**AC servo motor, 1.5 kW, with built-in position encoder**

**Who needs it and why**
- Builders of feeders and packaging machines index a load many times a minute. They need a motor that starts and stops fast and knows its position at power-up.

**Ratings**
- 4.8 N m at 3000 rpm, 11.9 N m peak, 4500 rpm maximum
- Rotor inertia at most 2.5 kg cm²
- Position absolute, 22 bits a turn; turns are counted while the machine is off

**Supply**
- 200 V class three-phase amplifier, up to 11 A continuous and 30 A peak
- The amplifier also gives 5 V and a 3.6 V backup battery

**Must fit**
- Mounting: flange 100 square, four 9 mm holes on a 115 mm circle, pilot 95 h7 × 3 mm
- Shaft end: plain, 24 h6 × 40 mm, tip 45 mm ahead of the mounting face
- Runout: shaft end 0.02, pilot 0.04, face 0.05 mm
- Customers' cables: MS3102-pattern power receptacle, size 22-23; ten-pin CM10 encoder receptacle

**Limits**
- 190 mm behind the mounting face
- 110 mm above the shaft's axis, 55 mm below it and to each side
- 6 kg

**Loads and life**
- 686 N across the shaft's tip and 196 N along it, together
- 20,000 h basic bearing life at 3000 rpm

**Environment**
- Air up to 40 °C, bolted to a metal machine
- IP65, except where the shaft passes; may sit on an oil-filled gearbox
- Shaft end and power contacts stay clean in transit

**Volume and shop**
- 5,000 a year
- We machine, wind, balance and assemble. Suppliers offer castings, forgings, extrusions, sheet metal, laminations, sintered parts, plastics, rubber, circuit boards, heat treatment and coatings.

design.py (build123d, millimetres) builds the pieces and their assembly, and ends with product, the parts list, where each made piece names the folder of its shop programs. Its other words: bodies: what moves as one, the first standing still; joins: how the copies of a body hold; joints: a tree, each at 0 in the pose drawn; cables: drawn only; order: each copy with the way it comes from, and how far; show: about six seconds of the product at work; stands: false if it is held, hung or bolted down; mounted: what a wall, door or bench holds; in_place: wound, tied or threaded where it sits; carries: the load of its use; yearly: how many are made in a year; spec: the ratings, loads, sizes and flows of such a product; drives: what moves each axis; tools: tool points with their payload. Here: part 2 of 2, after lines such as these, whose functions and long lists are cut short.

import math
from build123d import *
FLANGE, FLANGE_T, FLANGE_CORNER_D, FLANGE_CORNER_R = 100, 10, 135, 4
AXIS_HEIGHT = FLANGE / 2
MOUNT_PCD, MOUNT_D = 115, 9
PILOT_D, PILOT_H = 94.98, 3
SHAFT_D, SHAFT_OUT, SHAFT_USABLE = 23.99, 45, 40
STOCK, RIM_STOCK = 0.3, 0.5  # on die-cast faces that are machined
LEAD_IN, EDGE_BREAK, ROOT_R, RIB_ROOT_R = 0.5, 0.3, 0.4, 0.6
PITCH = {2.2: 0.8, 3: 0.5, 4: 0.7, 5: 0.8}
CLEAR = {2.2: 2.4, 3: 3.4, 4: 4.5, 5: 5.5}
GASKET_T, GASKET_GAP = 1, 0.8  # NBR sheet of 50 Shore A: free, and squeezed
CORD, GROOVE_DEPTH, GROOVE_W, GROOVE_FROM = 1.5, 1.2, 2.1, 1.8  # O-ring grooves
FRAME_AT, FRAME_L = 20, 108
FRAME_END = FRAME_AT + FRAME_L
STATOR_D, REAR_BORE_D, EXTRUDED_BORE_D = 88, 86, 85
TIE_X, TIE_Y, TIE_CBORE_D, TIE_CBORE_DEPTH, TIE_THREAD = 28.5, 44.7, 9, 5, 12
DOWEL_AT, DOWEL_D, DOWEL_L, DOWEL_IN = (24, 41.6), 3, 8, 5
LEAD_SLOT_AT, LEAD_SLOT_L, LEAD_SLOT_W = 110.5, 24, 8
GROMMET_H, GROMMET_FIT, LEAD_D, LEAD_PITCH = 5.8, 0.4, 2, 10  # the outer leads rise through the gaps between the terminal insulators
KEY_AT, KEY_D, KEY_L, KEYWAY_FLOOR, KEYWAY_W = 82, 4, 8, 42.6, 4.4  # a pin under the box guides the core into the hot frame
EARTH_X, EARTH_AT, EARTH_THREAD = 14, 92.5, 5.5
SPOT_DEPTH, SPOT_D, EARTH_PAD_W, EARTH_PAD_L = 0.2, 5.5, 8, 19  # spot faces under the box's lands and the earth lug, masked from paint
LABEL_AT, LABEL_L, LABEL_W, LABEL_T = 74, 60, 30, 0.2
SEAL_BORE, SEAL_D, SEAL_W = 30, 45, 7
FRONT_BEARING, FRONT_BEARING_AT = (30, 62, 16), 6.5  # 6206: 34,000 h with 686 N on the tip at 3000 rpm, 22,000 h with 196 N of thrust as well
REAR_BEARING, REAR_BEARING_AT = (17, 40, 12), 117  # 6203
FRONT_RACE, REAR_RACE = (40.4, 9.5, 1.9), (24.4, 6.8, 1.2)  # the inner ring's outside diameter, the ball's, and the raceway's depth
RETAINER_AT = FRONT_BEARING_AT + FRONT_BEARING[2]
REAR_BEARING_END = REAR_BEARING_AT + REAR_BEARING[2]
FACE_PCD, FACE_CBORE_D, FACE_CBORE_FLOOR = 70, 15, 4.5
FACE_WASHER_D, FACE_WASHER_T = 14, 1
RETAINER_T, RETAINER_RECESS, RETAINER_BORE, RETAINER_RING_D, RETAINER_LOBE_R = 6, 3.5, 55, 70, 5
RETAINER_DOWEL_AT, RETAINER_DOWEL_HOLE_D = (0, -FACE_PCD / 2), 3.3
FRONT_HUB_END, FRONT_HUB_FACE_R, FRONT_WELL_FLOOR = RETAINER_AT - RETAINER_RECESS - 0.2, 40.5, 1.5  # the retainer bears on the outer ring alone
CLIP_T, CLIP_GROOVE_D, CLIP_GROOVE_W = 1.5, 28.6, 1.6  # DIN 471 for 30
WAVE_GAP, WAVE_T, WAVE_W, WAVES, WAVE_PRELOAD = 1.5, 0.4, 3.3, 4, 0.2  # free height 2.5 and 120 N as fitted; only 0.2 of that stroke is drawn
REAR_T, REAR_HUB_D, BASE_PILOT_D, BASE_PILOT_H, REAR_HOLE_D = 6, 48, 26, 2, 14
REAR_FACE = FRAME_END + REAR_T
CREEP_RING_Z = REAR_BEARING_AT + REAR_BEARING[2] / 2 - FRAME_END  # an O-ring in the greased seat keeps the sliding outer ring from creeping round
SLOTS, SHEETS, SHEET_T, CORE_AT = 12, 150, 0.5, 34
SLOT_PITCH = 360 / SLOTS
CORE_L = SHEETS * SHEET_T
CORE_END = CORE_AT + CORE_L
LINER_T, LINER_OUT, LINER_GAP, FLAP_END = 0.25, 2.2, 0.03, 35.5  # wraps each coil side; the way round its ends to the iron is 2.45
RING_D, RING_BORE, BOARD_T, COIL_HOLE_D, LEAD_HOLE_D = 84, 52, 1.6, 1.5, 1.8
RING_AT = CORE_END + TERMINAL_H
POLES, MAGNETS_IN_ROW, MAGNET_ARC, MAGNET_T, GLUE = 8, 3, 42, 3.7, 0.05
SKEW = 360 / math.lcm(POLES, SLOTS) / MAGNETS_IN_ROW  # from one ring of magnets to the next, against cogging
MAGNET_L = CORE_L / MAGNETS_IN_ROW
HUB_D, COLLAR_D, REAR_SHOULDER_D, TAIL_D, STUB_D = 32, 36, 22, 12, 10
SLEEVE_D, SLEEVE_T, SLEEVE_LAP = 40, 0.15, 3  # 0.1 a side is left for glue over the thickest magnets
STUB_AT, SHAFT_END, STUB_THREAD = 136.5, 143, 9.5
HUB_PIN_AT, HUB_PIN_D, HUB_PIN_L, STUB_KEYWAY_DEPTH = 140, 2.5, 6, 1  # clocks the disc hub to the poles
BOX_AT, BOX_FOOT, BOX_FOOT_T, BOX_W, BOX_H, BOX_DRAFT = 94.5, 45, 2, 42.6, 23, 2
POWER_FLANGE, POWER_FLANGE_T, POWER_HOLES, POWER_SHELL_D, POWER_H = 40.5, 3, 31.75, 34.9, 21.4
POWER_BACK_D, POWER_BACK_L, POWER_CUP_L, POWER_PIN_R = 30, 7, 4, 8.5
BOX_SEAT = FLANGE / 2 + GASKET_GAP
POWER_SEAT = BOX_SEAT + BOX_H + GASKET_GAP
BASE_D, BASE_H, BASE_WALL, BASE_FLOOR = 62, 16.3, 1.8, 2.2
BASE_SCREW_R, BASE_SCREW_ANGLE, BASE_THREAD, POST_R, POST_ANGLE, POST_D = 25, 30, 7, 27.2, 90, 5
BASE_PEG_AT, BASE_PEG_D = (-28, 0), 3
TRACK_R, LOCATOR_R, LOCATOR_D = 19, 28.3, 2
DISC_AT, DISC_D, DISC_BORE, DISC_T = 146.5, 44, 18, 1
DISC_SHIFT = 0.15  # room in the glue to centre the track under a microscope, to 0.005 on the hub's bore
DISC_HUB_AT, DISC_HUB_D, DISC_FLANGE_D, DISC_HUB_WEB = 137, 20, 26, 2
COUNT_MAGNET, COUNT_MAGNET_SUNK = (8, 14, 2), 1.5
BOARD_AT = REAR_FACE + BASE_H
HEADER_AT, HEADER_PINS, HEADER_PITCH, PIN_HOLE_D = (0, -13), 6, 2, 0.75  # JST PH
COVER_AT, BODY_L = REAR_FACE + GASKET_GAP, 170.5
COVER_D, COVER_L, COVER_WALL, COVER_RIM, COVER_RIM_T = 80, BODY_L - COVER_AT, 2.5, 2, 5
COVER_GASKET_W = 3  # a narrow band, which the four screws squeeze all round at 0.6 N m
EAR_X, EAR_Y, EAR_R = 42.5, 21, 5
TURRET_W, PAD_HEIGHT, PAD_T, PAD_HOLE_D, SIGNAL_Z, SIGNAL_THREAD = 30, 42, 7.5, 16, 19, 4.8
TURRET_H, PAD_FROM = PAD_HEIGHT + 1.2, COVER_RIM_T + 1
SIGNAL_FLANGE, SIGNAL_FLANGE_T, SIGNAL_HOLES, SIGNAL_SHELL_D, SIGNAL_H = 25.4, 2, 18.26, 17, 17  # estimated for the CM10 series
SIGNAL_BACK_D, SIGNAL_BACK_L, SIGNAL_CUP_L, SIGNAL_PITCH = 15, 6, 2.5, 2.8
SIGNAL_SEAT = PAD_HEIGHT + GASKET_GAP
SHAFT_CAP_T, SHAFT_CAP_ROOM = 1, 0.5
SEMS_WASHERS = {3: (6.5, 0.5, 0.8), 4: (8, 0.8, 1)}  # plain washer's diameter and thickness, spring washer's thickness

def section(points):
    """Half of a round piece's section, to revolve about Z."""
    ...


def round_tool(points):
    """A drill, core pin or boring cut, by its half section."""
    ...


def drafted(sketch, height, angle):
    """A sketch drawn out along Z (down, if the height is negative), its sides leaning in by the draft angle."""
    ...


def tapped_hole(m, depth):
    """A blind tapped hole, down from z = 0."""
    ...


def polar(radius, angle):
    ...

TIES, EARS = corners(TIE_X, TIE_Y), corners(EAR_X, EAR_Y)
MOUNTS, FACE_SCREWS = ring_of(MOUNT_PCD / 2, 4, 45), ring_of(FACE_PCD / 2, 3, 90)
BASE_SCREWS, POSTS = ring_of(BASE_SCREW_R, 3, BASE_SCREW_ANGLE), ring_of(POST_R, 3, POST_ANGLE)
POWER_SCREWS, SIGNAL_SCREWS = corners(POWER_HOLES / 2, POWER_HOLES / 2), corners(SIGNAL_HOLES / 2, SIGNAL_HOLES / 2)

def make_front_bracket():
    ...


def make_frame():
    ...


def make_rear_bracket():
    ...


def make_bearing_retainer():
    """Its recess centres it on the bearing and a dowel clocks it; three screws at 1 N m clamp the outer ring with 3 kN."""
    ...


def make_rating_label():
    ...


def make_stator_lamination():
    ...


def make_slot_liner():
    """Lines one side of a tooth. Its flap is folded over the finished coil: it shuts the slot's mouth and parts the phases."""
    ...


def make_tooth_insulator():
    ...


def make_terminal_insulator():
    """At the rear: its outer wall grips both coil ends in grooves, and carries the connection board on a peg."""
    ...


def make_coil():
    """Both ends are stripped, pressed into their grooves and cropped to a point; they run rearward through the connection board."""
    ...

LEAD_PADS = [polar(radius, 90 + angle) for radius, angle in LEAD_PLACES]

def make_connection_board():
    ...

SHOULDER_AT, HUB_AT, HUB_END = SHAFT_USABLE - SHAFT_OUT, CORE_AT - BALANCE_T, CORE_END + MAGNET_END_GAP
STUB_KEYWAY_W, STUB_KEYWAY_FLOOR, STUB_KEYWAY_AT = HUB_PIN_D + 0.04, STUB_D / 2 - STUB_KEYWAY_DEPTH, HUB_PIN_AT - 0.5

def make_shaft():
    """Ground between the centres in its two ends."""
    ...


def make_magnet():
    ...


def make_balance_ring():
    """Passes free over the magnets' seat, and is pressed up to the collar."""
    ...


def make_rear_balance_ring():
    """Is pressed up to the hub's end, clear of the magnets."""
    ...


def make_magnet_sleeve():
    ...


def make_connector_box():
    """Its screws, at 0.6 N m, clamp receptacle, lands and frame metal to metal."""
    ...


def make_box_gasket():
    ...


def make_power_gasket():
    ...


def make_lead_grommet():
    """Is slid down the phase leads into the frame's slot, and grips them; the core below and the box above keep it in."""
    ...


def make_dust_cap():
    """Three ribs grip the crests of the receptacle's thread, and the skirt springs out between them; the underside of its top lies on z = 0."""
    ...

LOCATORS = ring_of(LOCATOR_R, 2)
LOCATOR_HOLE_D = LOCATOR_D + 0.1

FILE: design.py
def make_encoder_base():
    r = BASE_D / 2
    with BuildPart() as part:
        revolve(section([(BASE_PILOT_D / 2 + LEAD_IN, 0), (r, 0), (r - 0.2, BASE_H), (r - BASE_WALL, BASE_H), (r - BASE_WALL - 0.2, BASE_FLOOR, 0.8),
                         (BASE_PILOT_D / 2, BASE_FLOOR), (BASE_PILOT_D / 2, LEAD_IN)]), Axis.Z)
        with BuildSketch(Plane.XY.offset(BASE_FLOOR), mode=Mode.PRIVATE) as posts:
            with PolarLocations(POST_R + 0.4, 3, POST_ANGLE):
                RectangleRounded(POST_D + 1.2, POST_D + 0.4, 2)
        add(drafted(posts.sketch, BASE_H - BASE_FLOOR, 0.8))
        with Locations(POSTS):
            add(round_tool([(0, BASE_H), (1.2, BASE_H), (0.9, BASE_H - 0.6), (0.84, BASE_H - 6.5), (0, BASE_H - 6.5)]), mode=Mode.SUBTRACT)
            add(round_tool([(0, 0), (1.6, 0), (1.4, BASE_H - 8), (0, BASE_H - 8)]), mode=Mode.SUBTRACT)
        # Two ribs on the wall carry the pegs that place the board
        with BuildSketch(Plane.XY.offset(BASE_FLOOR), mode=Mode.PRIVATE) as ribs:
            with PolarLocations(LOCATOR_R + 0.2, len(LOCATORS)):
                RectangleRounded(LOCATOR_D + 1.6, LOCATOR_D + 1, 1)
        add(drafted(ribs.sketch, BASE_H - BASE_FLOOR, 0.8))
        with Locations([(x, y, BASE_H) for x, y in LOCATORS]):
            add(round_tool([(0, 0), (LOCATOR_D / 2, 0), (LOCATOR_D / 2 - 0.02, BOARD_T), (LOCATOR_D / 2 - LEAD_IN, BOARD_T + 1), (0, BOARD_T + 1)]))
        with Locations([(x, y, 0) for x, y in BASE_SCREWS]):
            Hole(CLEAR[3] / 2)
        with Locations(BASE_PEG_AT):
            add(round_tool([(0, 0), (BASE_PEG_D / 2, 0), (BASE_PEG_D / 2 - 0.05, -1.5), (BASE_PEG_D / 2 - LEAD_IN, -2), (0, -2)]))
    return part.part


DISC_SEAT = DISC_AT - DISC_HUB_AT
DISC_HUB_L = DISC_SEAT + DISC_T
DISC_HUB_FRONT = [(DISC_HUB_D / 2 - 0.3, 0), (DISC_HUB_D / 2, 0.3), (DISC_HUB_D / 2, DISC_SEAT - 2, ROOT_R), (DISC_FLANGE_D / 2, DISC_SEAT - 2)]
DISC_SPIGOT_R = DISC_BORE / 2 - DISC_SHIFT
DISC_HUB_BACK = [(DISC_SPIGOT_R - 0.3, DISC_HUB_L), (DISC_SPIGOT_R, DISC_HUB_L - 0.3), (DISC_SPIGOT_R, DISC_SEAT), (DISC_FLANGE_D / 2, DISC_SEAT)]
DISC_HUB_BORE = [(STUB_D / 2 + 0.3, 0), (STUB_D / 2, 0.3), (STUB_D / 2, SHAFT_END - DISC_HUB_AT), (CLEAR[3] / 2, SHAFT_END - DISC_HUB_AT)]
DISC_HUB_POCKET = [(COUNT_MAGNET[1] / 2 + 0.35, DISC_HUB_L), (COUNT_MAGNET[1] / 2 + 0.05, DISC_HUB_L - 0.3), (COUNT_MAGNET[1] / 2 + 0.05, DISC_HUB_L - COUNT_MAGNET_SUNK),
                   (3.25, DISC_HUB_L - COUNT_MAGNET_SUNK), (3.25, SHAFT_END + DISC_HUB_WEB - DISC_HUB_AT), (CLEAR[3] / 2, SHAFT_END + DISC_HUB_WEB - DISC_HUB_AT)]


def make_disc_hub():
    with BuildPart() as part:
        revolve(section([*DISC_HUB_FRONT, *DISC_HUB_BACK[::-1], *DISC_HUB_POCKET, *DISC_HUB_BORE[::-1]]), Axis.Z)
        with Locations(Plane((0, DISC_HUB_D / 2, HUB_PIN_AT - DISC_HUB_AT), z_dir=(0, 1, 0))):
            Hole(HUB_PIN_D / 2 - 0.01, DISC_HUB_D / 2)
    return part.part


HEADER_XS = [(k - (HEADER_PINS - 1) / 2) * HEADER_PITCH for k in range(HEADER_PINS)]


def make_encoder_board():
    with BuildPart() as part:
        with BuildSketch():
            Circle(BASE_D / 2)
            with Locations(POSTS):
                Circle(CLEAR[2.2] / 2, mode=Mode.SUBTRACT)
            with Locations([(HEADER_AT[0] + x, HEADER_AT[1]) for x in HEADER_XS]):
                Circle(PIN_HOLE_D / 2, mode=Mode.SUBTRACT)
            with Locations(LOCATORS):
                Circle(LOCATOR_HOLE_D / 2, mode=Mode.SUBTRACT)
        extrude(amount=BOARD_T)
    return part.part


def cover_outline(z, radius, width, height, blend):
    """A circle with the receptacle's turret on top."""
    with BuildSketch(Plane.XY.offset(z)) as sketch:
        Circle(radius)
        Rectangle(width, height, align=(Align.CENTER, Align.MIN))
        fillet([v for v in sketch.vertices() if v.Y > 1], blend)
    return sketch.sketch


def cover_rim(z):
    with BuildSketch(Plane.XY.offset(z)) as sketch:
        Circle(COVER_D / 2 + COVER_RIM)
        Rectangle(TURRET_W + 2 * COVER_RIM, TURRET_H + COVER_RIM, align=(Align.CENTER, Align.MIN))
        for x, y in EARS:
            SlotCenterPoint((x / 2, y / 2), (x, y), 2 * EAR_R)
        fillet([v for v in sketch.vertices() if abs(v.Y) > 1 and (Vector(v).length < COVER_D / 2 + COVER_RIM + 0.01 or v.Y > PAD_HEIGHT)], 1.5)
    return sketch.sketch


def encoder_cover_casting():
    """As it leaves the die, which parts on the gasket face."""
    with BuildPart() as part:
        extrude(cover_outline(-STOCK, COVER_D / 2, TURRET_W, TURRET_H, 2.2), COVER_L + STOCK, taper=1.2)
        fillet(part.edges().group_by(Axis.Z)[-1], 1.2)
        add(drafted(cover_rim(-STOCK), COVER_RIM_T + STOCK, 3))
        room, roof = COVER_D / 2 - COVER_WALL, COVER_L - COVER_WALL
        core = round_tool([(0, -STOCK), (room + 0.2, -STOCK), (room - 0.8, roof, 1.5), (0, roof)])
        # A flat under the turret leaves metal below the receptacle's blind screw holes
        add(core.solid().split(Plane((0, PAD_HEIGHT - PAD_T, SIGNAL_Z), z_dir=(0, 1, 0.025)), Keep.BOTTOM), mode=Mode.SUBTRACT)
    return part.part


def make_encoder_cover():
    pad = Plane((0, PAD_HEIGHT, SIGNAL_Z), x_dir=(-1, 0, 0), z_dir=(0, 1, 0))
    with BuildPart() as part:
        add(encoder_cover_casting())
        split(bisect_by=Plane.XY)
        with Locations((0, PAD_HEIGHT, PAD_FROM)):
            Box(2 * TURRET_W, 5, COVER_L, align=(Align.CENTER, Align.MIN, Align.MIN), mode=Mode.SUBTRACT)
        with Locations(EARS):
            Hole(CLEAR[3] / 2)
        with Locations(pad):
            Hole(PAD_HOLE_D / 2, PAD_T + 1)
            with Locations(SIGNAL_SCREWS):
                add(tapped_hole(3, SIGNAL_THREAD), mode=Mode.SUBTRACT)
    return part.part


def make_cover_gasket():
    inset = COVER_GASKET_W - COVER_RIM
    with BuildPart() as part:
        with BuildSketch():
            add(cover_rim(0))
            add(cover_outline(0, COVER_D / 2 - inset, TURRET_W - 2 * inset, TURRET_H - inset, COVER_GASKET_W), mode=Mode.SUBTRACT)
            with Locations(EARS):
                Circle(1.6, mode=Mode.SUBTRACT)
        extrude(amount=GASKET_T)
    return part.part


# ================================================================ bought parts
def plain_ring(bore, outside, width, edge=0.0):
    with BuildPart() as part:
        with BuildSketch():
            Circle(outside / 2)
            Circle(bore / 2, mode=Mode.SUBTRACT)
        extrude(amount=width)
        if edge:
            chamfer(part.edges().filter_by(GeomType.CIRCLE), edge)
    return part.part


def make_inner_ring(sizes, race):
    (bore, _, width), (land, ball, depth) = sizes, race
    with BuildPart() as part:
        revolve(section([(bore / 2, 0, 0.6), (land / 2, 0), (land / 2, width), (bore / 2, width, 0.6)]), Axis.Z)
        with Locations((0, 0, width / 2)):
            Torus(land / 2 + ball / 2 - depth, ball / 2 + 0.02, mode=Mode.SUBTRACT)
    return part.part


def make_outer_ring(sizes, race):
    """With its balls, cage and seals; the seals lie below the rings' faces."""
    (_, outside, width), (land, ball, depth) = sizes, race
    gap, rim = land / 2 + 0.05, outside / 2 - 3.8
    with BuildPart() as part:
        revolve(section([(gap, 0.5), (rim, 0.5), (rim, 0), (outside / 2, 0, 0.6), (outside / 2, width, 0.6), (rim, width), (rim, width - 0.5), (gap, width - 0.5)]), Axis.Z)
        with Locations((0, 0, width / 2)):
            Torus(land / 2 + ball / 2 - depth, ball / 2)
    return part.part


def make_shaft_seal():
    """Open side outward, so that gearbox oil presses the lip shut."""
    r, lip = SEAL_D / 2 + 0.1, SEAL_BORE / 2 - 0.25
    with BuildPart() as part:
        revolve(section([(r - 0.4, 0), (r, 0.8), (r, SEAL_W, 0.6), (lip + 0.8, SEAL_W), (lip + 1.3, 4.5), (lip, 2), (lip + 0.8, 0.8), (lip + 2.7, 0.8), (lip + 2.7, 3),
                         (lip + 2.4, SEAL_W - 1.6, 0.5), (r - 2.2, SEAL_W - 1.6, 0.5), (r - 2.2, 1.4), (r - 1.7, 1.4), (r - 1.7, 0)]), Axis.Z)
        with Locations((0, 0, 2.2)):
            Torus(lip + 2.9, 0.8)  # garter spring
    return part.part


def make_circlip():
    with BuildPart() as part:
        with BuildSketch():
            with Locations((0, -0.8)):
                Circle(CLIP_GROOVE_D / 2 + 2.7)
            with Locations((0, CLIP_GROOVE_D / 2 + 2)):
                RectangleRounded(11, 5.4, 1.8)
            Circle(CLIP_GROOVE_D / 2, mode=Mode.SUBTRACT)
            Rectangle(2.5, CLIP_GROOVE_D, align=(Align.CENTER, Align.MIN), mode=Mode.SUBTRACT)
            with Locations([(side * 3.3, CLIP_GROOVE_D / 2 + 2.3) for side in (1, -1)]):
                Circle(1, mode=Mode.SUBTRACT)
        extrude(amount=CLIP_T)
    return part.part


def make_wave_washer():
    """Its waves are drawn further than they sit by the preload."""
    inner, outer, rise = REAR_BEARING[1] / 2 - 0.5 - WAVE_W, REAR_BEARING[1] / 2 - 0.5, WAVE_GAP + WAVE_PRELOAD - WAVE_T
    waves = [Edge.make_spline([Vector(*polar(r, a), z + rise * (1 + math.cos(math.radians(WAVES * a))) / 2) for a in range(0, 360, 9)], periodic=True)
             for r, z in ((inner, 0), (outer, 0), (outer, WAVE_T), (inner, WAVE_T))]
    with BuildPart() as part:
        add(Solid(Shell([Face.make_surface_from_curves(a, b) for a, b in zip(waves, waves[1:] + waves[:1])])).fix())
    return part.part


def make_o_ring(bore):
    with BuildPart() as part:
        Torus((bore + CORD) / 2, CORD / 2)
    return part.part


def make_socket_screw(m, length):
    head, key = {3: (5.5, 2.5), 4: (7, 3), 5: (8.5, 4)}[m]
    with BuildPart() as part:
        revolve(section([(0, -length), (0.38 * m, -length), (m / 2, 0.12 * m - length), (m / 2, 0), (head / 2, 0), (head / 2, 0.9 * m), (head / 2 - 0.1 * m, m), (0, m)]), Axis.Z)
        with BuildSketch(Plane.XY.offset(m)):
            RegularPolygon(key / 2, 6, major_radius=False)
        extrude(amount=-0.55 * m, mode=Mode.SUBTRACT)
    return part.part


def sems_reach(m, length):
    """The shank under the captive washers."""
    return length - sum(SEMS_WASHERS[m][1:])


def make_pan_screw(m, length, sems=False):
    head, high = {2.2: (4.2, 1.8), 3: (5.6, 2.4), 4: (8, 3.1)}[m]
    washer, plain, spring = SEMS_WASHERS[m] if sems else (head, 0, 0)
    seat = plain + spring
    under = [(washer / 2, 0), (washer / 2, plain), (head / 2 - 0.1, plain), (head / 2 - 0.1, seat - 0.2), (head / 2 - 0.5, seat)] if sems else []
    with BuildPart() as part:
        revolve(section([(0, seat - length), (0.38 * m, seat - length), (m / 2, seat + 0.12 * m - length), (m / 2, 0), *under, (head / 2, seat), (head / 2, seat + high, 0.55 * high), (0, seat + high)]), Axis.Z)
        with BuildSketch(Plane.XY.offset(seat + high)):
            Rectangle(0.5 * head, 0.13 * head)
            Rectangle(0.13 * head, 0.5 * head)
        extrude(amount=-0.6 * high, mode=Mode.SUBTRACT)
    return part.part


def make_dowel(d, length):
    r = d / 2
    return round_tool([(0, 0), (r - 0.3, 0), (r, 0.3), (r, length - 0.3), (r - 0.3, length), (0, length)])


def receptacle_plate(width, holes, bore, thickness, hole_d=3.2):
    with BuildPart() as part:
        with BuildSketch():
            RectangleRounded(width, width, 3)
            with Locations(holes):
                Circle(hole_d / 2, mode=Mode.SUBTRACT)
            Circle(bore / 2, mode=Mode.SUBTRACT)
        extrude(amount=thickness)
    return part.part


# Insert 22-23 on its mating face: A to G run clockwise from the key, which lies on -X; D is opposite the key, H in the middle
POWER_PINS = {**{letter: polar(POWER_PIN_R, 180 - (k + 0.5) * 360 / 7) for k, letter in enumerate("ABCDEFG")}, "H": (0, 0)}
# Contacts 1 to 10, row by row from the key
SIGNAL_PINS = [((k - (count - 1) / 2) * SIGNAL_PITCH, row * SIGNAL_PITCH) for row, count in ((-1, 3), (0, 4), (1, 3)) for k in range(count)]


def make_power_receptacle():
    r, pitch, mouth = POWER_SHELL_D / 2, 25.4 / 18, POWER_SHELL_D / 2 - 2.6
    thread = [p for k in range(9) for p in ((r - 0.7, 6.5 + k * pitch), (r, 6.5 + (k + 0.35) * pitch), (r, 6.5 + (k + 0.65) * pitch))]
    with BuildPart() as part:
        add(receptacle_plate(POWER_FLANGE, POWER_SCREWS, POWER_BACK_D - 2, POWER_FLANGE_T))
        revolve(section([(0, -POWER_BACK_L), (POWER_BACK_D / 2, -POWER_BACK_L), (POWER_BACK_D / 2, POWER_FLANGE_T), (r - 0.7, POWER_FLANGE_T), *thread,
                         (r - 0.7, 6.5 + 9 * pitch), (r - 0.7, POWER_H), (mouth, POWER_H), (mouth, 6), (0, 6)]), Axis.Z)
        with Locations((-mouth, 0, 6)):
            Box(2.6, 2.2, POWER_H - 7, align=(Align.CENTER, Align.CENTER, Align.MIN))  # key
        with Locations(*POWER_PINS.values()):
            add(round_tool([(0, -POWER_BACK_L - POWER_CUP_L), (1.6, -POWER_BACK_L - POWER_CUP_L), (1.6, 0), (1.2, 0), (1.2, POWER_H - 3, 1), (0, POWER_H - 3)]))
    return part.part


def make_signal_receptacle():
    r = SIGNAL_SHELL_D / 2
    with BuildPart() as part:
        add(receptacle_plate(SIGNAL_FLANGE, SIGNAL_SCREWS, SIGNAL_BACK_D - 2, SIGNAL_FLANGE_T))
        revolve(section([(0, -SIGNAL_BACK_L), (SIGNAL_BACK_D / 2, -SIGNAL_BACK_L), (SIGNAL_BACK_D / 2, SIGNAL_FLANGE_T), (r, SIGNAL_FLANGE_T), (r, 8), (r - 0.8, 8), (r - 0.8, 10), (r, 11),
                         (r, SIGNAL_H - 1), (r - 0.6, SIGNAL_H), (r - 1.6, SIGNAL_H), (r - 1.6, 6), (0, 6)]), Axis.Z)
        with Locations((0, 1.6 - r, 6)):
            Box(1.6, 2, SIGNAL_H - 7, align=(Align.CENTER, Align.CENTER, Align.MIN))  # key
        with Locations(SIGNAL_PINS):
            add(round_tool([(0, -SIGNAL_BACK_L - SIGNAL_CUP_L), (0.7, -SIGNAL_BACK_L - SIGNAL_CUP_L), (0.7, 0), (0.5, 0), (0.5, SIGNAL_H - 4), (0, SIGNAL_H - 4)]))
    return part.part


LUG_D, LUG_T, LUG_L, LUG_BARREL_R = 7.6, 0.8, 11, 1.7


def make_earth_lug():
    """The teeth in its eye bite into the frame's bare pad; they are drawn pressed flat."""
    with BuildPart() as part:
        with BuildSketch():
            Circle(LUG_D / 2)
            Rectangle(LUG_L, 2.4, align=(Align.MIN, Align.CENTER))
            Circle(4.3 / 2, mode=Mode.SUBTRACT)
            with PolarLocations(4.3 / 2, 8):
                Rectangle(1.4, 0.7, mode=Mode.SUBTRACT)
        extrude(amount=LUG_T)
        with Locations((LUG_L - 2.5, 0, LUG_BARREL_R + 0.1)):
            Cylinder(LUG_BARREL_R, 5, rotation=(0, 90, 0))
    return part.part


HEADER_W, PLUG_SEAT, PLUG_H = (HEADER_PINS - 1) * HEADER_PITCH + 3.9, 1.2, 6.8


def make_header():
    """Top entry; its wall is slotted for the plug's key."""
    with BuildPart() as part:
        Box(HEADER_W, 4.5, 6, align=(Align.CENTER, Align.CENTER, Align.MIN))
        with Locations((0, 0, PLUG_SEAT)):
            Box(HEADER_W - 1.2, 3.3, 6, align=(Align.CENTER, Align.CENTER, Align.MIN), mode=Mode.SUBTRACT)
            Box(5, 3, 6, align=(Align.CENTER, Align.MIN, Align.MIN), mode=Mode.SUBTRACT)
        with Locations([(x, 0, 0.9) for x in HEADER_XS]):
            Box(0.5, 0.5, 7.2)
    return part.part


def make_plug():
    with BuildPart() as part:
        Box(HEADER_W - 1.3, 3.2, PLUG_H, align=(Align.CENTER, Align.CENTER, Align.MIN))
        Box(4.8, 2.2, PLUG_H, align=(Align.CENTER, Align.MIN, Align.MIN))
        with Locations((0, 0, PLUG_H)):
            Box(HEADER_W, 4.4, 1.6, align=(Align.CENTER, Align.CENTER, Align.MAX))
        with Locations([(x, 0, 0) for x in HEADER_XS]):
            Box(0.5, 0.5, 8, mode=Mode.SUBTRACT)
    return part.part


def make_shaft_cap():
    """Closed over the shaft's tip, which lies on z = 0; its mouth bears on the shaft's shoulder."""
    r, top = SHAFT_D / 2 - 0.02, SHAFT_CAP_ROOM + SHAFT_CAP_T
    return round_tool([(0, SHAFT_CAP_ROOM), (r, SHAFT_CAP_ROOM), (r, LEAD_IN - SHAFT_USABLE), (r + LEAD_IN, -SHAFT_USABLE),
                       (r + SHAFT_CAP_T, -SHAFT_USABLE), (r + SHAFT_CAP_T, top, 0.5), (0, top)])


# ================================================================ places
MOTOR = Location(Plane((0, 0, AXIS_HEIGHT), x_dir=(-1, 0, 0), z_dir=(0, 1, 0)))
EARTH_TURN, EARTH_HEIGHT = 180, FLANGE / 2 - SPOT_DEPTH


def at(station, x=0, y=0, turn=0):
    """On the motor's axis or beside it, Z to the rear."""
    return MOTOR * Pos(x, y, station) * Rot(0, 0, turn)


def facing_front(station, x=0, y=0, turn=0):
    return at(station, x, y, turn) * Rot(0, 180, 0)


def upright(station, height, x=0, y=0):
    """Above the axis, Z up."""
    return Pos(x, station + y, AXIS_HEIGHT + height)


def spot(place, x=0, y=0, z=0):
    return list((place * Pos(x, y, z)).position)


if __name__ == "__main__":
    lamination, liner, insulator, coil = make_stator_lamination(), make_slot_liner(), make_tooth_insulator(), make_coil()
    terminal, magnet, dowel = make_terminal_insulator(), make_magnet(), make_dowel(DOWEL_D, DOWEL_L)
    front_screw, rear_screw, face_screw = make_socket_screw(4, 25), make_socket_screw(4, 16), make_socket_screw(5, 20)
    box_screw, cover_screw, signal_screw = make_pan_screw(3, 35, True), make_pan_screw(3, 12, True), make_pan_screw(3, 8, True)
    base_screw, board_screw = make_pan_screw(3, 8, True), make_pan_screw(2.2, 6.5)
    face_washer = plain_ring(5.3, FACE_WASHER_D, FACE_WASHER_T, 0.3)
    squeeze, groove = (GASKET_T - GASKET_GAP) / 2, GROOVE_FROM + GROOVE_W / 2
    assembly = Compound(children=[
        at(FRAME_AT) * make_frame(),  # Frame-1
        at(0) * make_front_bracket(),  # Front bracket-1
        at(FRAME_END) * make_rear_bracket(),  # Rear bracket-1
        at(FRAME_AT + groove) * make_o_ring(STATOR_D - 2 * CORD),  # Front O-ring-1
        at(FRAME_END - groove) * make_o_ring(REAR_BORE_D - 2 * CORD),  # Rear O-ring-1
        *[at(z, *DOWEL_AT) * dowel for z in (FRAME_AT + DOWEL_IN - DOWEL_L, FRAME_END - DOWEL_IN)],  # Dowel
        at(FRONT_HUB_END - DOWEL_IN, *RETAINER_DOWEL_AT) * dowel,  # Dowel-3
        *[facing_front(TIE_CBORE_DEPTH, x, y) * front_screw for x, y in TIES],  # Front frame screw
        *[at(REAR_FACE, x, y) * rear_screw for x, y in TIES],  # Rear frame screw
        at(-PILOT_H) * make_shaft_seal(),  # Shaft seal-1
        at(RETAINER_AT - RETAINER_RECESS) * make_bearing_retainer(),  # Bearing retainer-1
        *[facing_front(FACE_CBORE_FLOOR, x, y) * face_washer for x, y in FACE_SCREWS],  # Sealing washer
        *[facing_front(FACE_CBORE_FLOOR - FACE_WASHER_T, x, y) * face_screw for x, y in FACE_SCREWS],  # Retainer screw
        at(FRONT_BEARING_AT) * make_outer_ring(FRONT_BEARING, FRONT_RACE),  # Front bearing outer ring-1
        at(FRONT_BEARING_AT) * make_inner_ring(FRONT_BEARING, FRONT_RACE),  # Front bearing inner ring-1
        at(REAR_BEARING_AT) * make_outer_ring(REAR_BEARING, REAR_RACE),  # Rear bearing outer ring-1
        at(REAR_BEARING_AT) * make_inner_ring(REAR_BEARING, REAR_RACE),  # Rear bearing inner ring-1
        at(REAR_BEARING_END - WAVE_PRELOAD) * make_wave_washer(),  # Wave washer-1
        at(FRAME_END + CREEP_RING_Z) * make_o_ring(REAR_BEARING[1] - 0.5),  # Bearing O-ring-1
        *[at(CORE_AT + k * SHEET_T) * lamination for k in range(SHEETS)],  # Stator lamination
        *[at(CORE_AT - LINER_OUT, turn=k * SLOT_PITCH) * liner for k in range(SLOTS)],  # Slot liner
        *[facing_front(CORE_END + LINER_OUT, turn=k * SLOT_PITCH) * liner for k in range(SLOTS)],  # Slot liner
        *[facing_front(CORE_AT, turn=k * SLOT_PITCH) * insulator for k in range(SLOTS)],  # Tooth insulator
        *[at(CORE_END, turn=k * SLOT_PITCH) * terminal for k in range(SLOTS)],  # Terminal insulator
        *[at(CORE_AT, turn=k * SLOT_PITCH) * coil for k in range(SLOTS)],  # Coil
        at(RING_AT) * make_connection_board(),  # Connection board-1
        upright(KEY_AT, KEYWAY_FLOOR) * make_dowel(KEY_D, KEY_L),  # Key pin-1
        upright(LEAD_SLOT_AT, FLANGE / 2 - GROMMET_H) * make_lead_grommet(),  # Lead grommet-1
        at(0) * make_shaft(),  # Shaft-1
        at(FRONT_BEARING_AT - CLIP_T) * make_circlip(),  # Circlip-1
        at(HUB_AT) * make_balance_ring(),  # Balance ring-1
        at(HUB_END) * make_rear_balance_ring(),  # Rear balance ring-1
        *[at(CORE_AT + n * MAGNET_L, turn=k * 360 / POLES + (n - 1) * SKEW) * magnet for n in range(MAGNETS_IN_ROW) for k in range(POLES)],  # Magnet
        at(CORE_AT - SLEEVE_LAP) * make_magnet_sleeve(),  # Magnet sleeve-1
        facing_front(-SHAFT_OUT) * make_shaft_cap(),  # Shaft cap-1
        upright(BOX_AT, FLANGE / 2 - squeeze) * make_box_gasket(),  # Box gasket-1
        upright(BOX_AT, BOX_SEAT) * make_connector_box(),  # Connector box-1
        upright(BOX_AT, BOX_SEAT + BOX_H - squeeze) * make_power_gasket(),  # Power gasket-1
        upright(BOX_AT, POWER_SEAT) * make_power_receptacle(),  # Power receptacle-1
        *[upright(BOX_AT, POWER_SEAT + POWER_FLANGE_T, x, y) * box_screw for x, y in POWER_SCREWS],  # Box screw
        upright(BOX_AT, POWER_SEAT + POWER_H) * make_dust_cap(),  # Dust cap-1
        upright(EARTH_AT, EARTH_HEIGHT, EARTH_X) * Rot(0, 0, EARTH_TURN) * make_earth_lug(),  # Earth lug-1
        upright(EARTH_AT, EARTH_HEIGHT + LUG_T, EARTH_X) * make_pan_screw(4, 7, True),  # Earth screw-1

        at(REAR_FACE) * make_encoder_base(),  # Encoder base-1
        *[at(REAR_FACE + BASE_FLOOR, x, y) * base_screw for x, y in BASE_SCREWS],  # Base screw
        at(DISC_HUB_AT) * make_disc_hub(),  # Disc hub-1
        upright(HUB_PIN_AT, STUB_KEYWAY_FLOOR + 0.1) * make_dowel(HUB_PIN_D, HUB_PIN_L),  # Hub pin-1
        at(DISC_AT) * plain_ring(DISC_BORE, DISC_D, DISC_T, 0.2),  # Code disc-1
        at(DISC_AT + DISC_T - COUNT_MAGNET_SUNK) * plain_ring(*COUNT_MAGNET, 0.2),  # Turn count magnet-1
        at(SHAFT_END + DISC_HUB_WEB) * make_socket_screw(3, 10),  # Hub screw-1
        at(BOARD_AT) * make_encoder_board(),  # Encoder board-1
        *[at(BOARD_AT + BOARD_T, x, y) * board_screw for x, y in POSTS],  # Board screw
        at(BOARD_AT + BOARD_T, *HEADER_AT) * make_header(),  # Encoder header-1
        at(BOARD_AT + BOARD_T + PLUG_SEAT, *HEADER_AT) * make_plug(),  # Encoder plug-1
        at(REAR_FACE - squeeze) * make_cover_gasket(),  # Cover gasket-1
        at(COVER_AT) * make_encoder_cover(),  # Encoder cover-1
        *[at(COVER_AT + COVER_RIM_T, x, y) * cover_screw for x, y in EARS],  # Cover screw
        upright(COVER_AT + SIGNAL_Z, PAD_HEIGHT - squeeze) * receptacle_plate(SIGNAL_FLANGE, SIGNAL_SCREWS, PAD_HOLE_D, GASKET_T),  # Signal gasket-1
        upright(COVER_AT + SIGNAL_Z, SIGNAL_SEAT) * make_signal_receptacle(),  # Signal receptacle-1
        *[upright(COVER_AT + SIGNAL_Z, SIGNAL_SEAT + SIGNAL_FLANGE_T, x, y) * signal_screw for x, y in SIGNAL_SCREWS],  # Signal screw
        Location(Plane((FLANGE / 2, LABEL_AT, AXIS_HEIGHT), x_dir=(0, 1, 0), z_dir=(1, 0, 0))) * make_rating_label(),  # Rating label-1
    ])


def copies(name, count):
    return [f"{name}-{k + 1}" for k in range(count)]


def made(folder, material, finish, **more):
    return {"folder": folder, "material": material, "finish": finish, **more}


def bought(name, finish, **more):
    return {"bought": name, "finish": finish, **more}


def sems(m, length, finish="blackened steel"):
    thread = {"male": True, "d": m, "pitch": PITCH[m], "from": [0, 0, 0], "to": [0, 0, -sems_reach(m, length)]}
    return bought(f"pan head screw M{m}x{length} with captive spring and plain washers", finish, material="steel", threads=[thread])


def put(names, way, travel, **more):
    return {"put": [names] if isinstance(names, str) else names, "from": way, "travel": travel, **more}


BLACK, BLACK_STEEL = "#2b2d30 paint", "blackened steel"
FRONT, REAR, ABOVE = [0, -1, 0], [0, 1, 0], [0, 0, 1]
SHEET_COPIES, LINERS, COILS = copies("Stator lamination", SHEETS), copies("Slot liner", 2 * SLOTS), copies("Coil", SLOTS)
INSULATORS, TERMINALS, BALANCE_RINGS = copies("Tooth insulator", SLOTS), copies("Terminal insulator", SLOTS), ["Balance ring-1", "Rear balance ring-1"]
MAGNETS = copies("Magnet", POLES * MAGNETS_IN_ROW)
FRONT_BEARING_NAME = "deep groove ball bearing 6206-2RZ C3, 30x62x16, 19.5 kN"
REAR_BEARING_NAME = "deep groove ball bearing 6203-2RZ C3, 17x40x12, 9.6 kN"
POWER, SIGNAL = upright(BOX_AT, POWER_SEAT), upright(COVER_AT + SIGNAL_Z, SIGNAL_SEAT)


def lead(d, colour, *stops):
    return {"d": d, "finish": f"{colour} plastic", "through": [["stator", point, direction] for point, direction in stops]}


def power_cup(pin):
    return spot(POWER, *POWER_PINS[pin], -POWER_BACK_L - POWER_CUP_L)


def phase_lead(phase, pin, colour):
    """From the connection board forward and up through the grommet to its contact."""
    hole = [(phase - 1) * LEAD_PITCH, LEAD_SLOT_AT]
    return lead(LEAD_D, colour, (spot(at(RING_AT, *LEAD_PADS[phase])), [0, -1, 0.3]), ([*hole, FLANGE - GROMMET_H], ABOVE), ([*hole, FLANGE], ABOVE), (power_cup(pin), ABOVE))


def signal_lead(cavity, pin, colour):
    """From the plug in a loop, long enough to plug in with the cover held aside, to its contact."""
    start, end = spot(at(BOARD_AT + BOARD_T + PLUG_SEAT + PLUG_H, HEADER_AT[0] + HEADER_XS[cavity], HEADER_AT[1])), spot(SIGNAL, *SIGNAL_PINS[pin - 1], -SIGNAL_BACK_L - SIGNAL_CUP_L)
    x, y, z = start
    return lead(0.9, colour, (start, REAR), ([x, y + 4.5, z - 5], [0, 0, -1]), ([10, y + 4.5, z - 14 + x / 2], [1, 0, 0]), ([22 - x, y + 4, z + 2], ABOVE),
                ([14 - x, y + 2, AXIS_HEIGHT + 12], [-0.5, 0, 1]), (end, ABOVE))


product = {
    "name": "AC servo motor, 1.5 kW, 100 mm flange, with absolute encoder",
    "yearly": 5000,
    "pieces": {
        "Frame": made("frame", "aluminium 6061-T6", BLACK),
        "Front bracket": made("front_bracket", "aluminium A380", "aluminium", inside=BLACK),  # painted, but for its face, pilot, rim and seats
        "Rear bracket": made("rear_bracket", "aluminium A380", BLACK),
        "Bearing retainer": made("bearing_retainer", "mild steel S235", "zinc steel"),
        "Stator lamination": made("stator_lamination", "electrical steel M400-50A", "steel"),
        "Slot liner": made("slot_liner", "PET", "#efe8d0 plastic"),  # PET stands for class F aramid and polyester laminate
        "Tooth insulator": made("tooth_insulator", "PPS-GF40", "#c9b48a plastic"),
        "Terminal insulator": made("terminal_insulator", "PPS-GF40", "#c9b48a plastic"),
        "Coil": made("coil", "copper", "copper"),
        "Connection board": made("connection_board", "FR4", "green plastic"),
        "Shaft": made("shaft", "steel C45", "steel"),
        "Balance ring": made("balance_ring", "aluminium 6061-T6", "aluminium"),
        "Rear balance ring": made("rear_balance_ring", "aluminium 6061-T6", "aluminium"),
        "Magnet sleeve": made("magnet_sleeve", "stainless steel 304", "stainless steel"),
        "Connector box": made("connector_box", "aluminium A380", BLACK),
        "Box gasket": made("box_gasket", "rubber NBR", "black rubber"),
        "Power gasket": made("power_gasket", "rubber NBR", "black rubber"),
        "Lead grommet": made("lead_grommet", "silicone", "#a8402c rubber"),
        "Dust cap": made("dust_cap", "LDPE", "clear", flexible=True),
        "Encoder base": made("encoder_base", "PPS-GF40", "black plastic"),
        "Disc hub": made("disc_hub", "aluminium 6061-T6", "aluminium"),
        "Encoder board": made("encoder_board", "FR4", "green plastic"),
        "Encoder cover": made("encoder_cover", "aluminium A380", BLACK),
        "Cover gasket": made("cover_gasket", "rubber NBR", "black rubber"),
        "Rating label": made("rating_label", "PET", "#c8c8c8 plastic"),
        "Magnet": bought("NdFeB N48SH arc magnet 25 long, ground to 3.7 +0/-0.05 thick, 42 degrees, radially magnetised", "nickel", material="steel", grams=9),
        "Front bearing outer ring": bought(FRONT_BEARING_NAME, "steel", material="steel", grams=135),
        "Front bearing inner ring": bought(FRONT_BEARING_NAME, "steel", material="steel", grams=65),
        "Rear bearing outer ring": bought(REAR_BEARING_NAME, "steel", material="steel", grams=45),
        "Rear bearing inner ring": bought(REAR_BEARING_NAME, "steel", material="steel", grams=20),
        "Shaft seal": bought("rotary shaft seal DIN 3760 A 30x45x7 NBR", "black rubber", material="rubber NBR", grams=9),
        "Circlip": bought("circlip DIN 471 30x1.5", BLACK_STEEL, material="spring steel", flexible=True),
        "Wave washer": bought("wave spring washer 32.4x39x0.4, 4 waves, free height 2.5, 120 N at 1.5, for a 6203 bearing", BLACK_STEEL, material="spring steel", flexible=True),
        "Front O-ring": bought("ORING 85x1.5", "black rubber", material="rubber NBR"),
        "Rear O-ring": bought("ORING 83x1.5", "black rubber", material="rubber NBR"),
        "Bearing O-ring": bought("ORING 39.5x1.5", "black rubber", material="rubber FKM"),
        "Dowel": bought("ISO2338 3x8", "steel"),
        "Key pin": bought("ISO2338 4x8", "steel"),
        "Hub pin": bought("ISO2338 2.5x6", "steel"),
        "Front frame screw": bought("ISO4762 M4x25", BLACK_STEEL),
        "Rear frame screw": bought("ISO4762 M4x16", BLACK_STEEL),
        "Retainer screw": bought("ISO4762 M5x20", BLACK_STEEL),
        "Sealing washer": bought("bonded sealing washer M5, 5.3x14x1", BLACK_STEEL, material="steel"),  # its rubber face is drawn as one with it
        "Hub screw": bought("ISO4762 M3x10", BLACK_STEEL),
        "Base screw": sems(3, 8),
        "Board screw": bought("TAPPING 2.2x6.5", "zinc steel"),
        "Box screw": sems(3, 35),
        "Cover screw": sems(3, 12),
        "Signal screw": sems(3, 8),
        "Earth screw": sems(4, 7, "zinc steel"),
        "Earth lug": bought("crimp earthing ring terminal M4 with locking teeth, 1.5 mm2, tinned bronze", "tin", material="phosphor bronze"),
        "Power receptacle": bought("circular box receptacle CE05-2A22-23P, 8 pins, 500 V 23 A, IP67, conductive black plating", "#33363b paint", material="aluminium", grams=48),
        "Signal receptacle": bought("circular receptacle CM10-R10P, 10 pins, 3 A, IP67", "nickel", material="zinc", grams=18),
        "Signal gasket": bought("flange gasket for CM10, NBR", "black rubber", material="rubber NBR"),
        "Code disc": bought("reflective chrome-on-glass code disc 44x18x1, 512 periods and an absolute code track", "clear", material="glass", grams=3),
        "Turn count magnet": bought("ring magnet 14x8x2, two poles, diametral", "dark grey paint", material="steel", grams=1),
        "Encoder header": bought("JST B6B-PH-K header, 6 pins, 2 A", "white plastic", material="PA6", grams=0.3),
        "Encoder plug": bought("JST PHR-6 plug, 6 contacts, 2 A", "white plastic", material="PA6", grams=0.4),
        "Shaft cap": bought("polyethylene cap for a 24 mm shaft end 40 long, closed at the tip", "clear", material="LDPE", flexible=True),
    },
    "bodies": {
        "stator": ["Frame-1"],
        "rotor": ["Shaft-1", "Circlip-1", "Front bearing inner ring-1", "Rear bearing inner ring-1", *BALANCE_RINGS, *MAGNETS, "Magnet sleeve-1",
                  "Disc hub-1", "Hub pin-1", "Code disc-1", "Turn count magnet-1", "Hub screw-1", "Shaft cap-1"],
    },
    "joins": [
        *[[a, b, "glue"] for a, b in zip(SHEET_COPIES, SHEET_COPIES[1:])],  # bonding varnish
        *[[sheet, "Frame-1", "press"] for sheet in SHEET_COPIES],  # the frame is shrunk on
        *[[liner, SHEET_COPIES[0], "glue"] for liner in LINERS],  # impregnating varnish
        *[[insulator, SHEET_COPIES[0], "glue"] for insulator in INSULATORS], *[[terminal, SHEET_COPIES[-1], "glue"] for terminal in TERMINALS],
        *[[coil, end, "linked"] for ends in (INSULATORS, TERMINALS) for coil, end in zip(COILS, ends)],  # wound on, then set in varnish, which isn't drawn
        *[[terminal, "Connection board-1", "glue"] for terminal in TERMINALS],  # epoxy on wall and peg, so that the solder bears no load
        *[[coil, "Connection board-1", "solder"] for coil in COILS],
        *[[magnet, "Shaft-1", "glue"] for magnet in MAGNETS],
        *[[ring, "Shaft-1", "press"] for ring in BALANCE_RINGS],
        *[[ring, "Magnet sleeve-1", "glue"] for ring in BALANCE_RINGS],  # and to every magnet
        ["Front bearing inner ring-1", "Shaft-1", "press"], ["Rear bearing inner ring-1", "Shaft-1", "press"],
        ["Shaft seal-1", "Front bracket-1", "press"], ["Dowel-1", "Frame-1", "press"], ["Dowel-2", "Frame-1", "press"],
        ["Dowel-3", "Front bracket-1", "press"], ["Hub pin-1", "Disc hub-1", "press"],
        ["Key pin-1", "Frame-1", "press"], ["Lead grommet-1", "Frame-1", "press"],
        ["Code disc-1", "Disc hub-1", "glue"], ["Turn count magnet-1", "Disc hub-1", "glue"],
        ["Encoder header-1", "Encoder board-1", "solder"], ["Rating label-1", "Frame-1", "glue"], ["Dust cap-1", "Power receptacle-1", "press"],
        ["Encoder plug-1", "Encoder header-1", "press"],  # its sprung contacts and friction lock hold it
        ["Shaft cap-1", "Shaft-1", "press"],  # it is pushed on and clings
    ],
    "joints": [{"name": "shaft", "type": "hinge", "on": "stator", "moves": "rotor", "at": [0, 0, AXIS_HEIGHT], "axis": REAR}],
    "drives": [{"joint": "shaft", "by": ["Coil-1", "Magnet-1"], "rated": 4.8, "peak": 11.9, "speed": 4500 * 6, "brake": False}],
    "tools": [{"on": "Shaft-1", "at": [0, -SHAFT_OUT, AXIS_HEIGHT], "payload_kg": 70}],
    # Supplies and circuits; the amplifier, with its breaker, overload trip, stop circuit and safe torque off, stands in its own cabinet.
    #     three 1.5 mm2 PTFE leads to the connection board, which puts the twelve coils in star.
    #   Earth: one 1.5 mm2 lead from contact D to the toothed lug on the frame's bare pad. Connector box and receptacle shell are earthed through
    #     the box's bare lands, the brackets through their bare spigots and faces, and the encoder cover through its screws.
    #     These four leads have 40 more folded into the box, so that their cups are soldered and sleeved above it; they are drawn direct
    #   Encoder: 5 V 0.15 A from the amplifier and 3.6 V from its battery, on the signal receptacle; six leads to the board's header: 5 V (contact 8),
    #     0 V (5), the RS-485 pair (1, 2), battery (4) and shield (10). One 3.3 V rail, which the battery backs, feeds processor and Hall latches;
    #     another, from 5 V alone, feeds both read heads, line driver and thermistor. A TVS array at the header clamps the RS-485 pair to 0 V.
    #     There is no brake and no fan.
    "cables": [
        phase_lead(0, "A", "red"), phase_lead(1, "B", "white"), phase_lead(2, "C", "black"),
        lead(LEAD_D, "green", (spot(upright(EARTH_AT, EARTH_HEIGHT + LUG_BARREL_R + 0.1, EARTH_X - LUG_L)), [-1, 0, 0]), (power_cup("D"), ABOVE)),
        *[signal_lead(cavity, pin, colour) for cavity, (pin, colour) in enumerate(zip((8, 5, 1, 2, 4, 10), ("red", "black", "blue", "purple", "orange", "green")))],
    ],
    "order": [
        {"put": ["Frame-1"]},
        put("Dowel-1", FRONT, 10), put("Dowel-2", REAR, 10), put("Key pin-1", ABOVE, 10),
        # The chain of teeth is insulated and wound while it lies open, then rolled shut on a mandrel; it is drawn shut throughout
        {"group": "wound core", "steps": [
            {"put": [SHEET_COPIES[0]]},
            *[put(sheet, REAR, 2) for sheet in SHEET_COPIES[1:]],
            put(LINERS[:SLOTS], REAR, CORE_L + 5), put(LINERS[SLOTS:], REAR, CORE_L + 5), put(INSULATORS, FRONT, 6), put(TERMINALS, REAR, 6),
            {"put": COILS, "in_place": "wound"}]},
        put("@wound core", FRONT, FRAME_L),  # its keyway runs along the pin, down to the shoulder of the hot frame
        # The board comes with its three leads soldered in. They are laid out through the frame's slot from the open end, then it goes onto its pegs
        put("Connection board-1", REAR, 14), put("Lead grommet-1", ABOVE, 10),
        {"group": "rear end", "steps": [{"put": ["Rear bracket-1"]}, put("Rear O-ring-1", FRONT, 12), put("Wave washer-1", FRONT, 16), put("Bearing O-ring-1", FRONT, 10)]},
        put("@rear end", REAR, 16), put(copies("Rear frame screw", 4), REAR, 20),
        # Bearing and retainer go into the bracket in plain view, away from the magnets
        {"group": "front end", "steps": [
            {"put": ["Front bracket-1"]}, put("Dowel-3", REAR, 16),
            put(["Front bearing inner ring-1", "Front bearing outer ring-1"], REAR, 24), put("Bearing retainer-1", REAR, 12),
            put(copies("Sealing washer", 3), FRONT, 10), put(copies("Retainer screw", 3), FRONT, 30), put("Front O-ring-1", REAR, 10)]},
        {"group": "rotor", "steps": [
            {"put": ["Shaft-1"]},
            put("Balance ring-1", REAR, SHAFT_END - HUB_AT + 2),
            *[put(MAGNETS[n * POLES:(n + 1) * POLES], REAR, SHAFT_END - CORE_AT) for n in range(MAGNETS_IN_ROW)],  # each ring in an indexing jig
            put("Rear balance ring-1", REAR, 40), put("Magnet sleeve-1", REAR, SHAFT_END - HUB_AT),
            put(["Rear bearing inner ring-1", "Rear bearing outer ring-1"], REAR, 30),
            put("@front end", FRONT, 75),  # pressed by a sleeve that bears on the inner ring through the seal's bore
            put("Circlip-1", FRONT, 55)]},
        put("@rotor", FRONT, 150), put(copies("Front frame screw", 4), FRONT, 35), put("Shaft seal-1", FRONT, 52),
        put("Earth lug-1", ABOVE, 10), put("Earth screw-1", ABOVE, 12),
        put("Box gasket-1", ABOVE, 10), put("Connector box-1", ABOVE, 12), put("Power gasket-1", ABOVE, 5), put("Power receptacle-1", ABOVE, 15), put(copies("Box screw", 4), ABOVE, 60),
        put("Encoder base-1", REAR, 15), put(copies("Base screw", 3), REAR, 25),
        # The hub turns on a true spindle while the disc's track is centred; then the glue is cured by UV light
        {"group": "disc", "steps": [{"put": ["Disc hub-1"]}, put("Hub pin-1", ABOVE, 12), put("Code disc-1", REAR, 5), put("Turn count magnet-1", REAR, 5)]},
        put("@disc", REAR, 16), put("Hub screw-1", REAR, 16),
        {"group": "board", "steps": [{"put": ["Encoder board-1"]}, put("Encoder header-1", REAR, 5)]},
        put("@board", REAR, 8), put(copies("Board screw", 3), REAR, 10),  # then it is run against a master encoder, and stores its error table and the pole angle
        {"group": "cover", "steps": [{"put": ["Encoder cover-1"]}, put("Signal gasket-1", ABOVE, 5), put("Signal receptacle-1", ABOVE, 12), put(copies("Signal screw", 4), ABOVE, 30)]},
        put("Cover gasket-1", REAR, 30), put("Encoder plug-1", REAR, 8),  # the plug hangs on the cover's leads, and is put here as a loose piece
        put("@cover", REAR, 30), put(copies("Cover screw", 4), REAR, 45),
        put("Rating label-1", [1, 0, 0], 5), put("Dust cap-1", ABOVE, 20), put("Shaft cap-1", FRONT, 45),
    ],
    "show": [{"move": {"shaft": 90}, "seconds": 0.8}, {"move": {"shaft": 270}, "seconds": 1}, {"move": {"shaft": -180}, "seconds": 1.4}, {"move": {"shaft": 720}, "seconds": 2.8, "steady": True}],
    "carries": [{"on": ["Shaft-1"], "newtons": 686}],
    "stands": False, "mounted": ["Front bracket-1"],
    "spec": {
        "grams": 5000, "size": [FLANGE, SHAFT_OUT + BODY_L, None], "volts": 200, "watts": 1500, "ip": 65,
        "mates": [["Front bracket-1", f"PCD {MOUNT_PCD}"]],
        "loads": [{"on": "Shaft-1", "newtons": 686, "way": [0, 0, -1], "at": [0, -SHAFT_OUT, AXIS_HEIGHT]},
                  {"on": "Shaft-1", "newtons": 196, "way": REAR, "at": [0, -SHAFT_OUT, AXIS_HEIGHT]}, {"joint": "shaft", "newton_metres": 11.9}],
    },
}
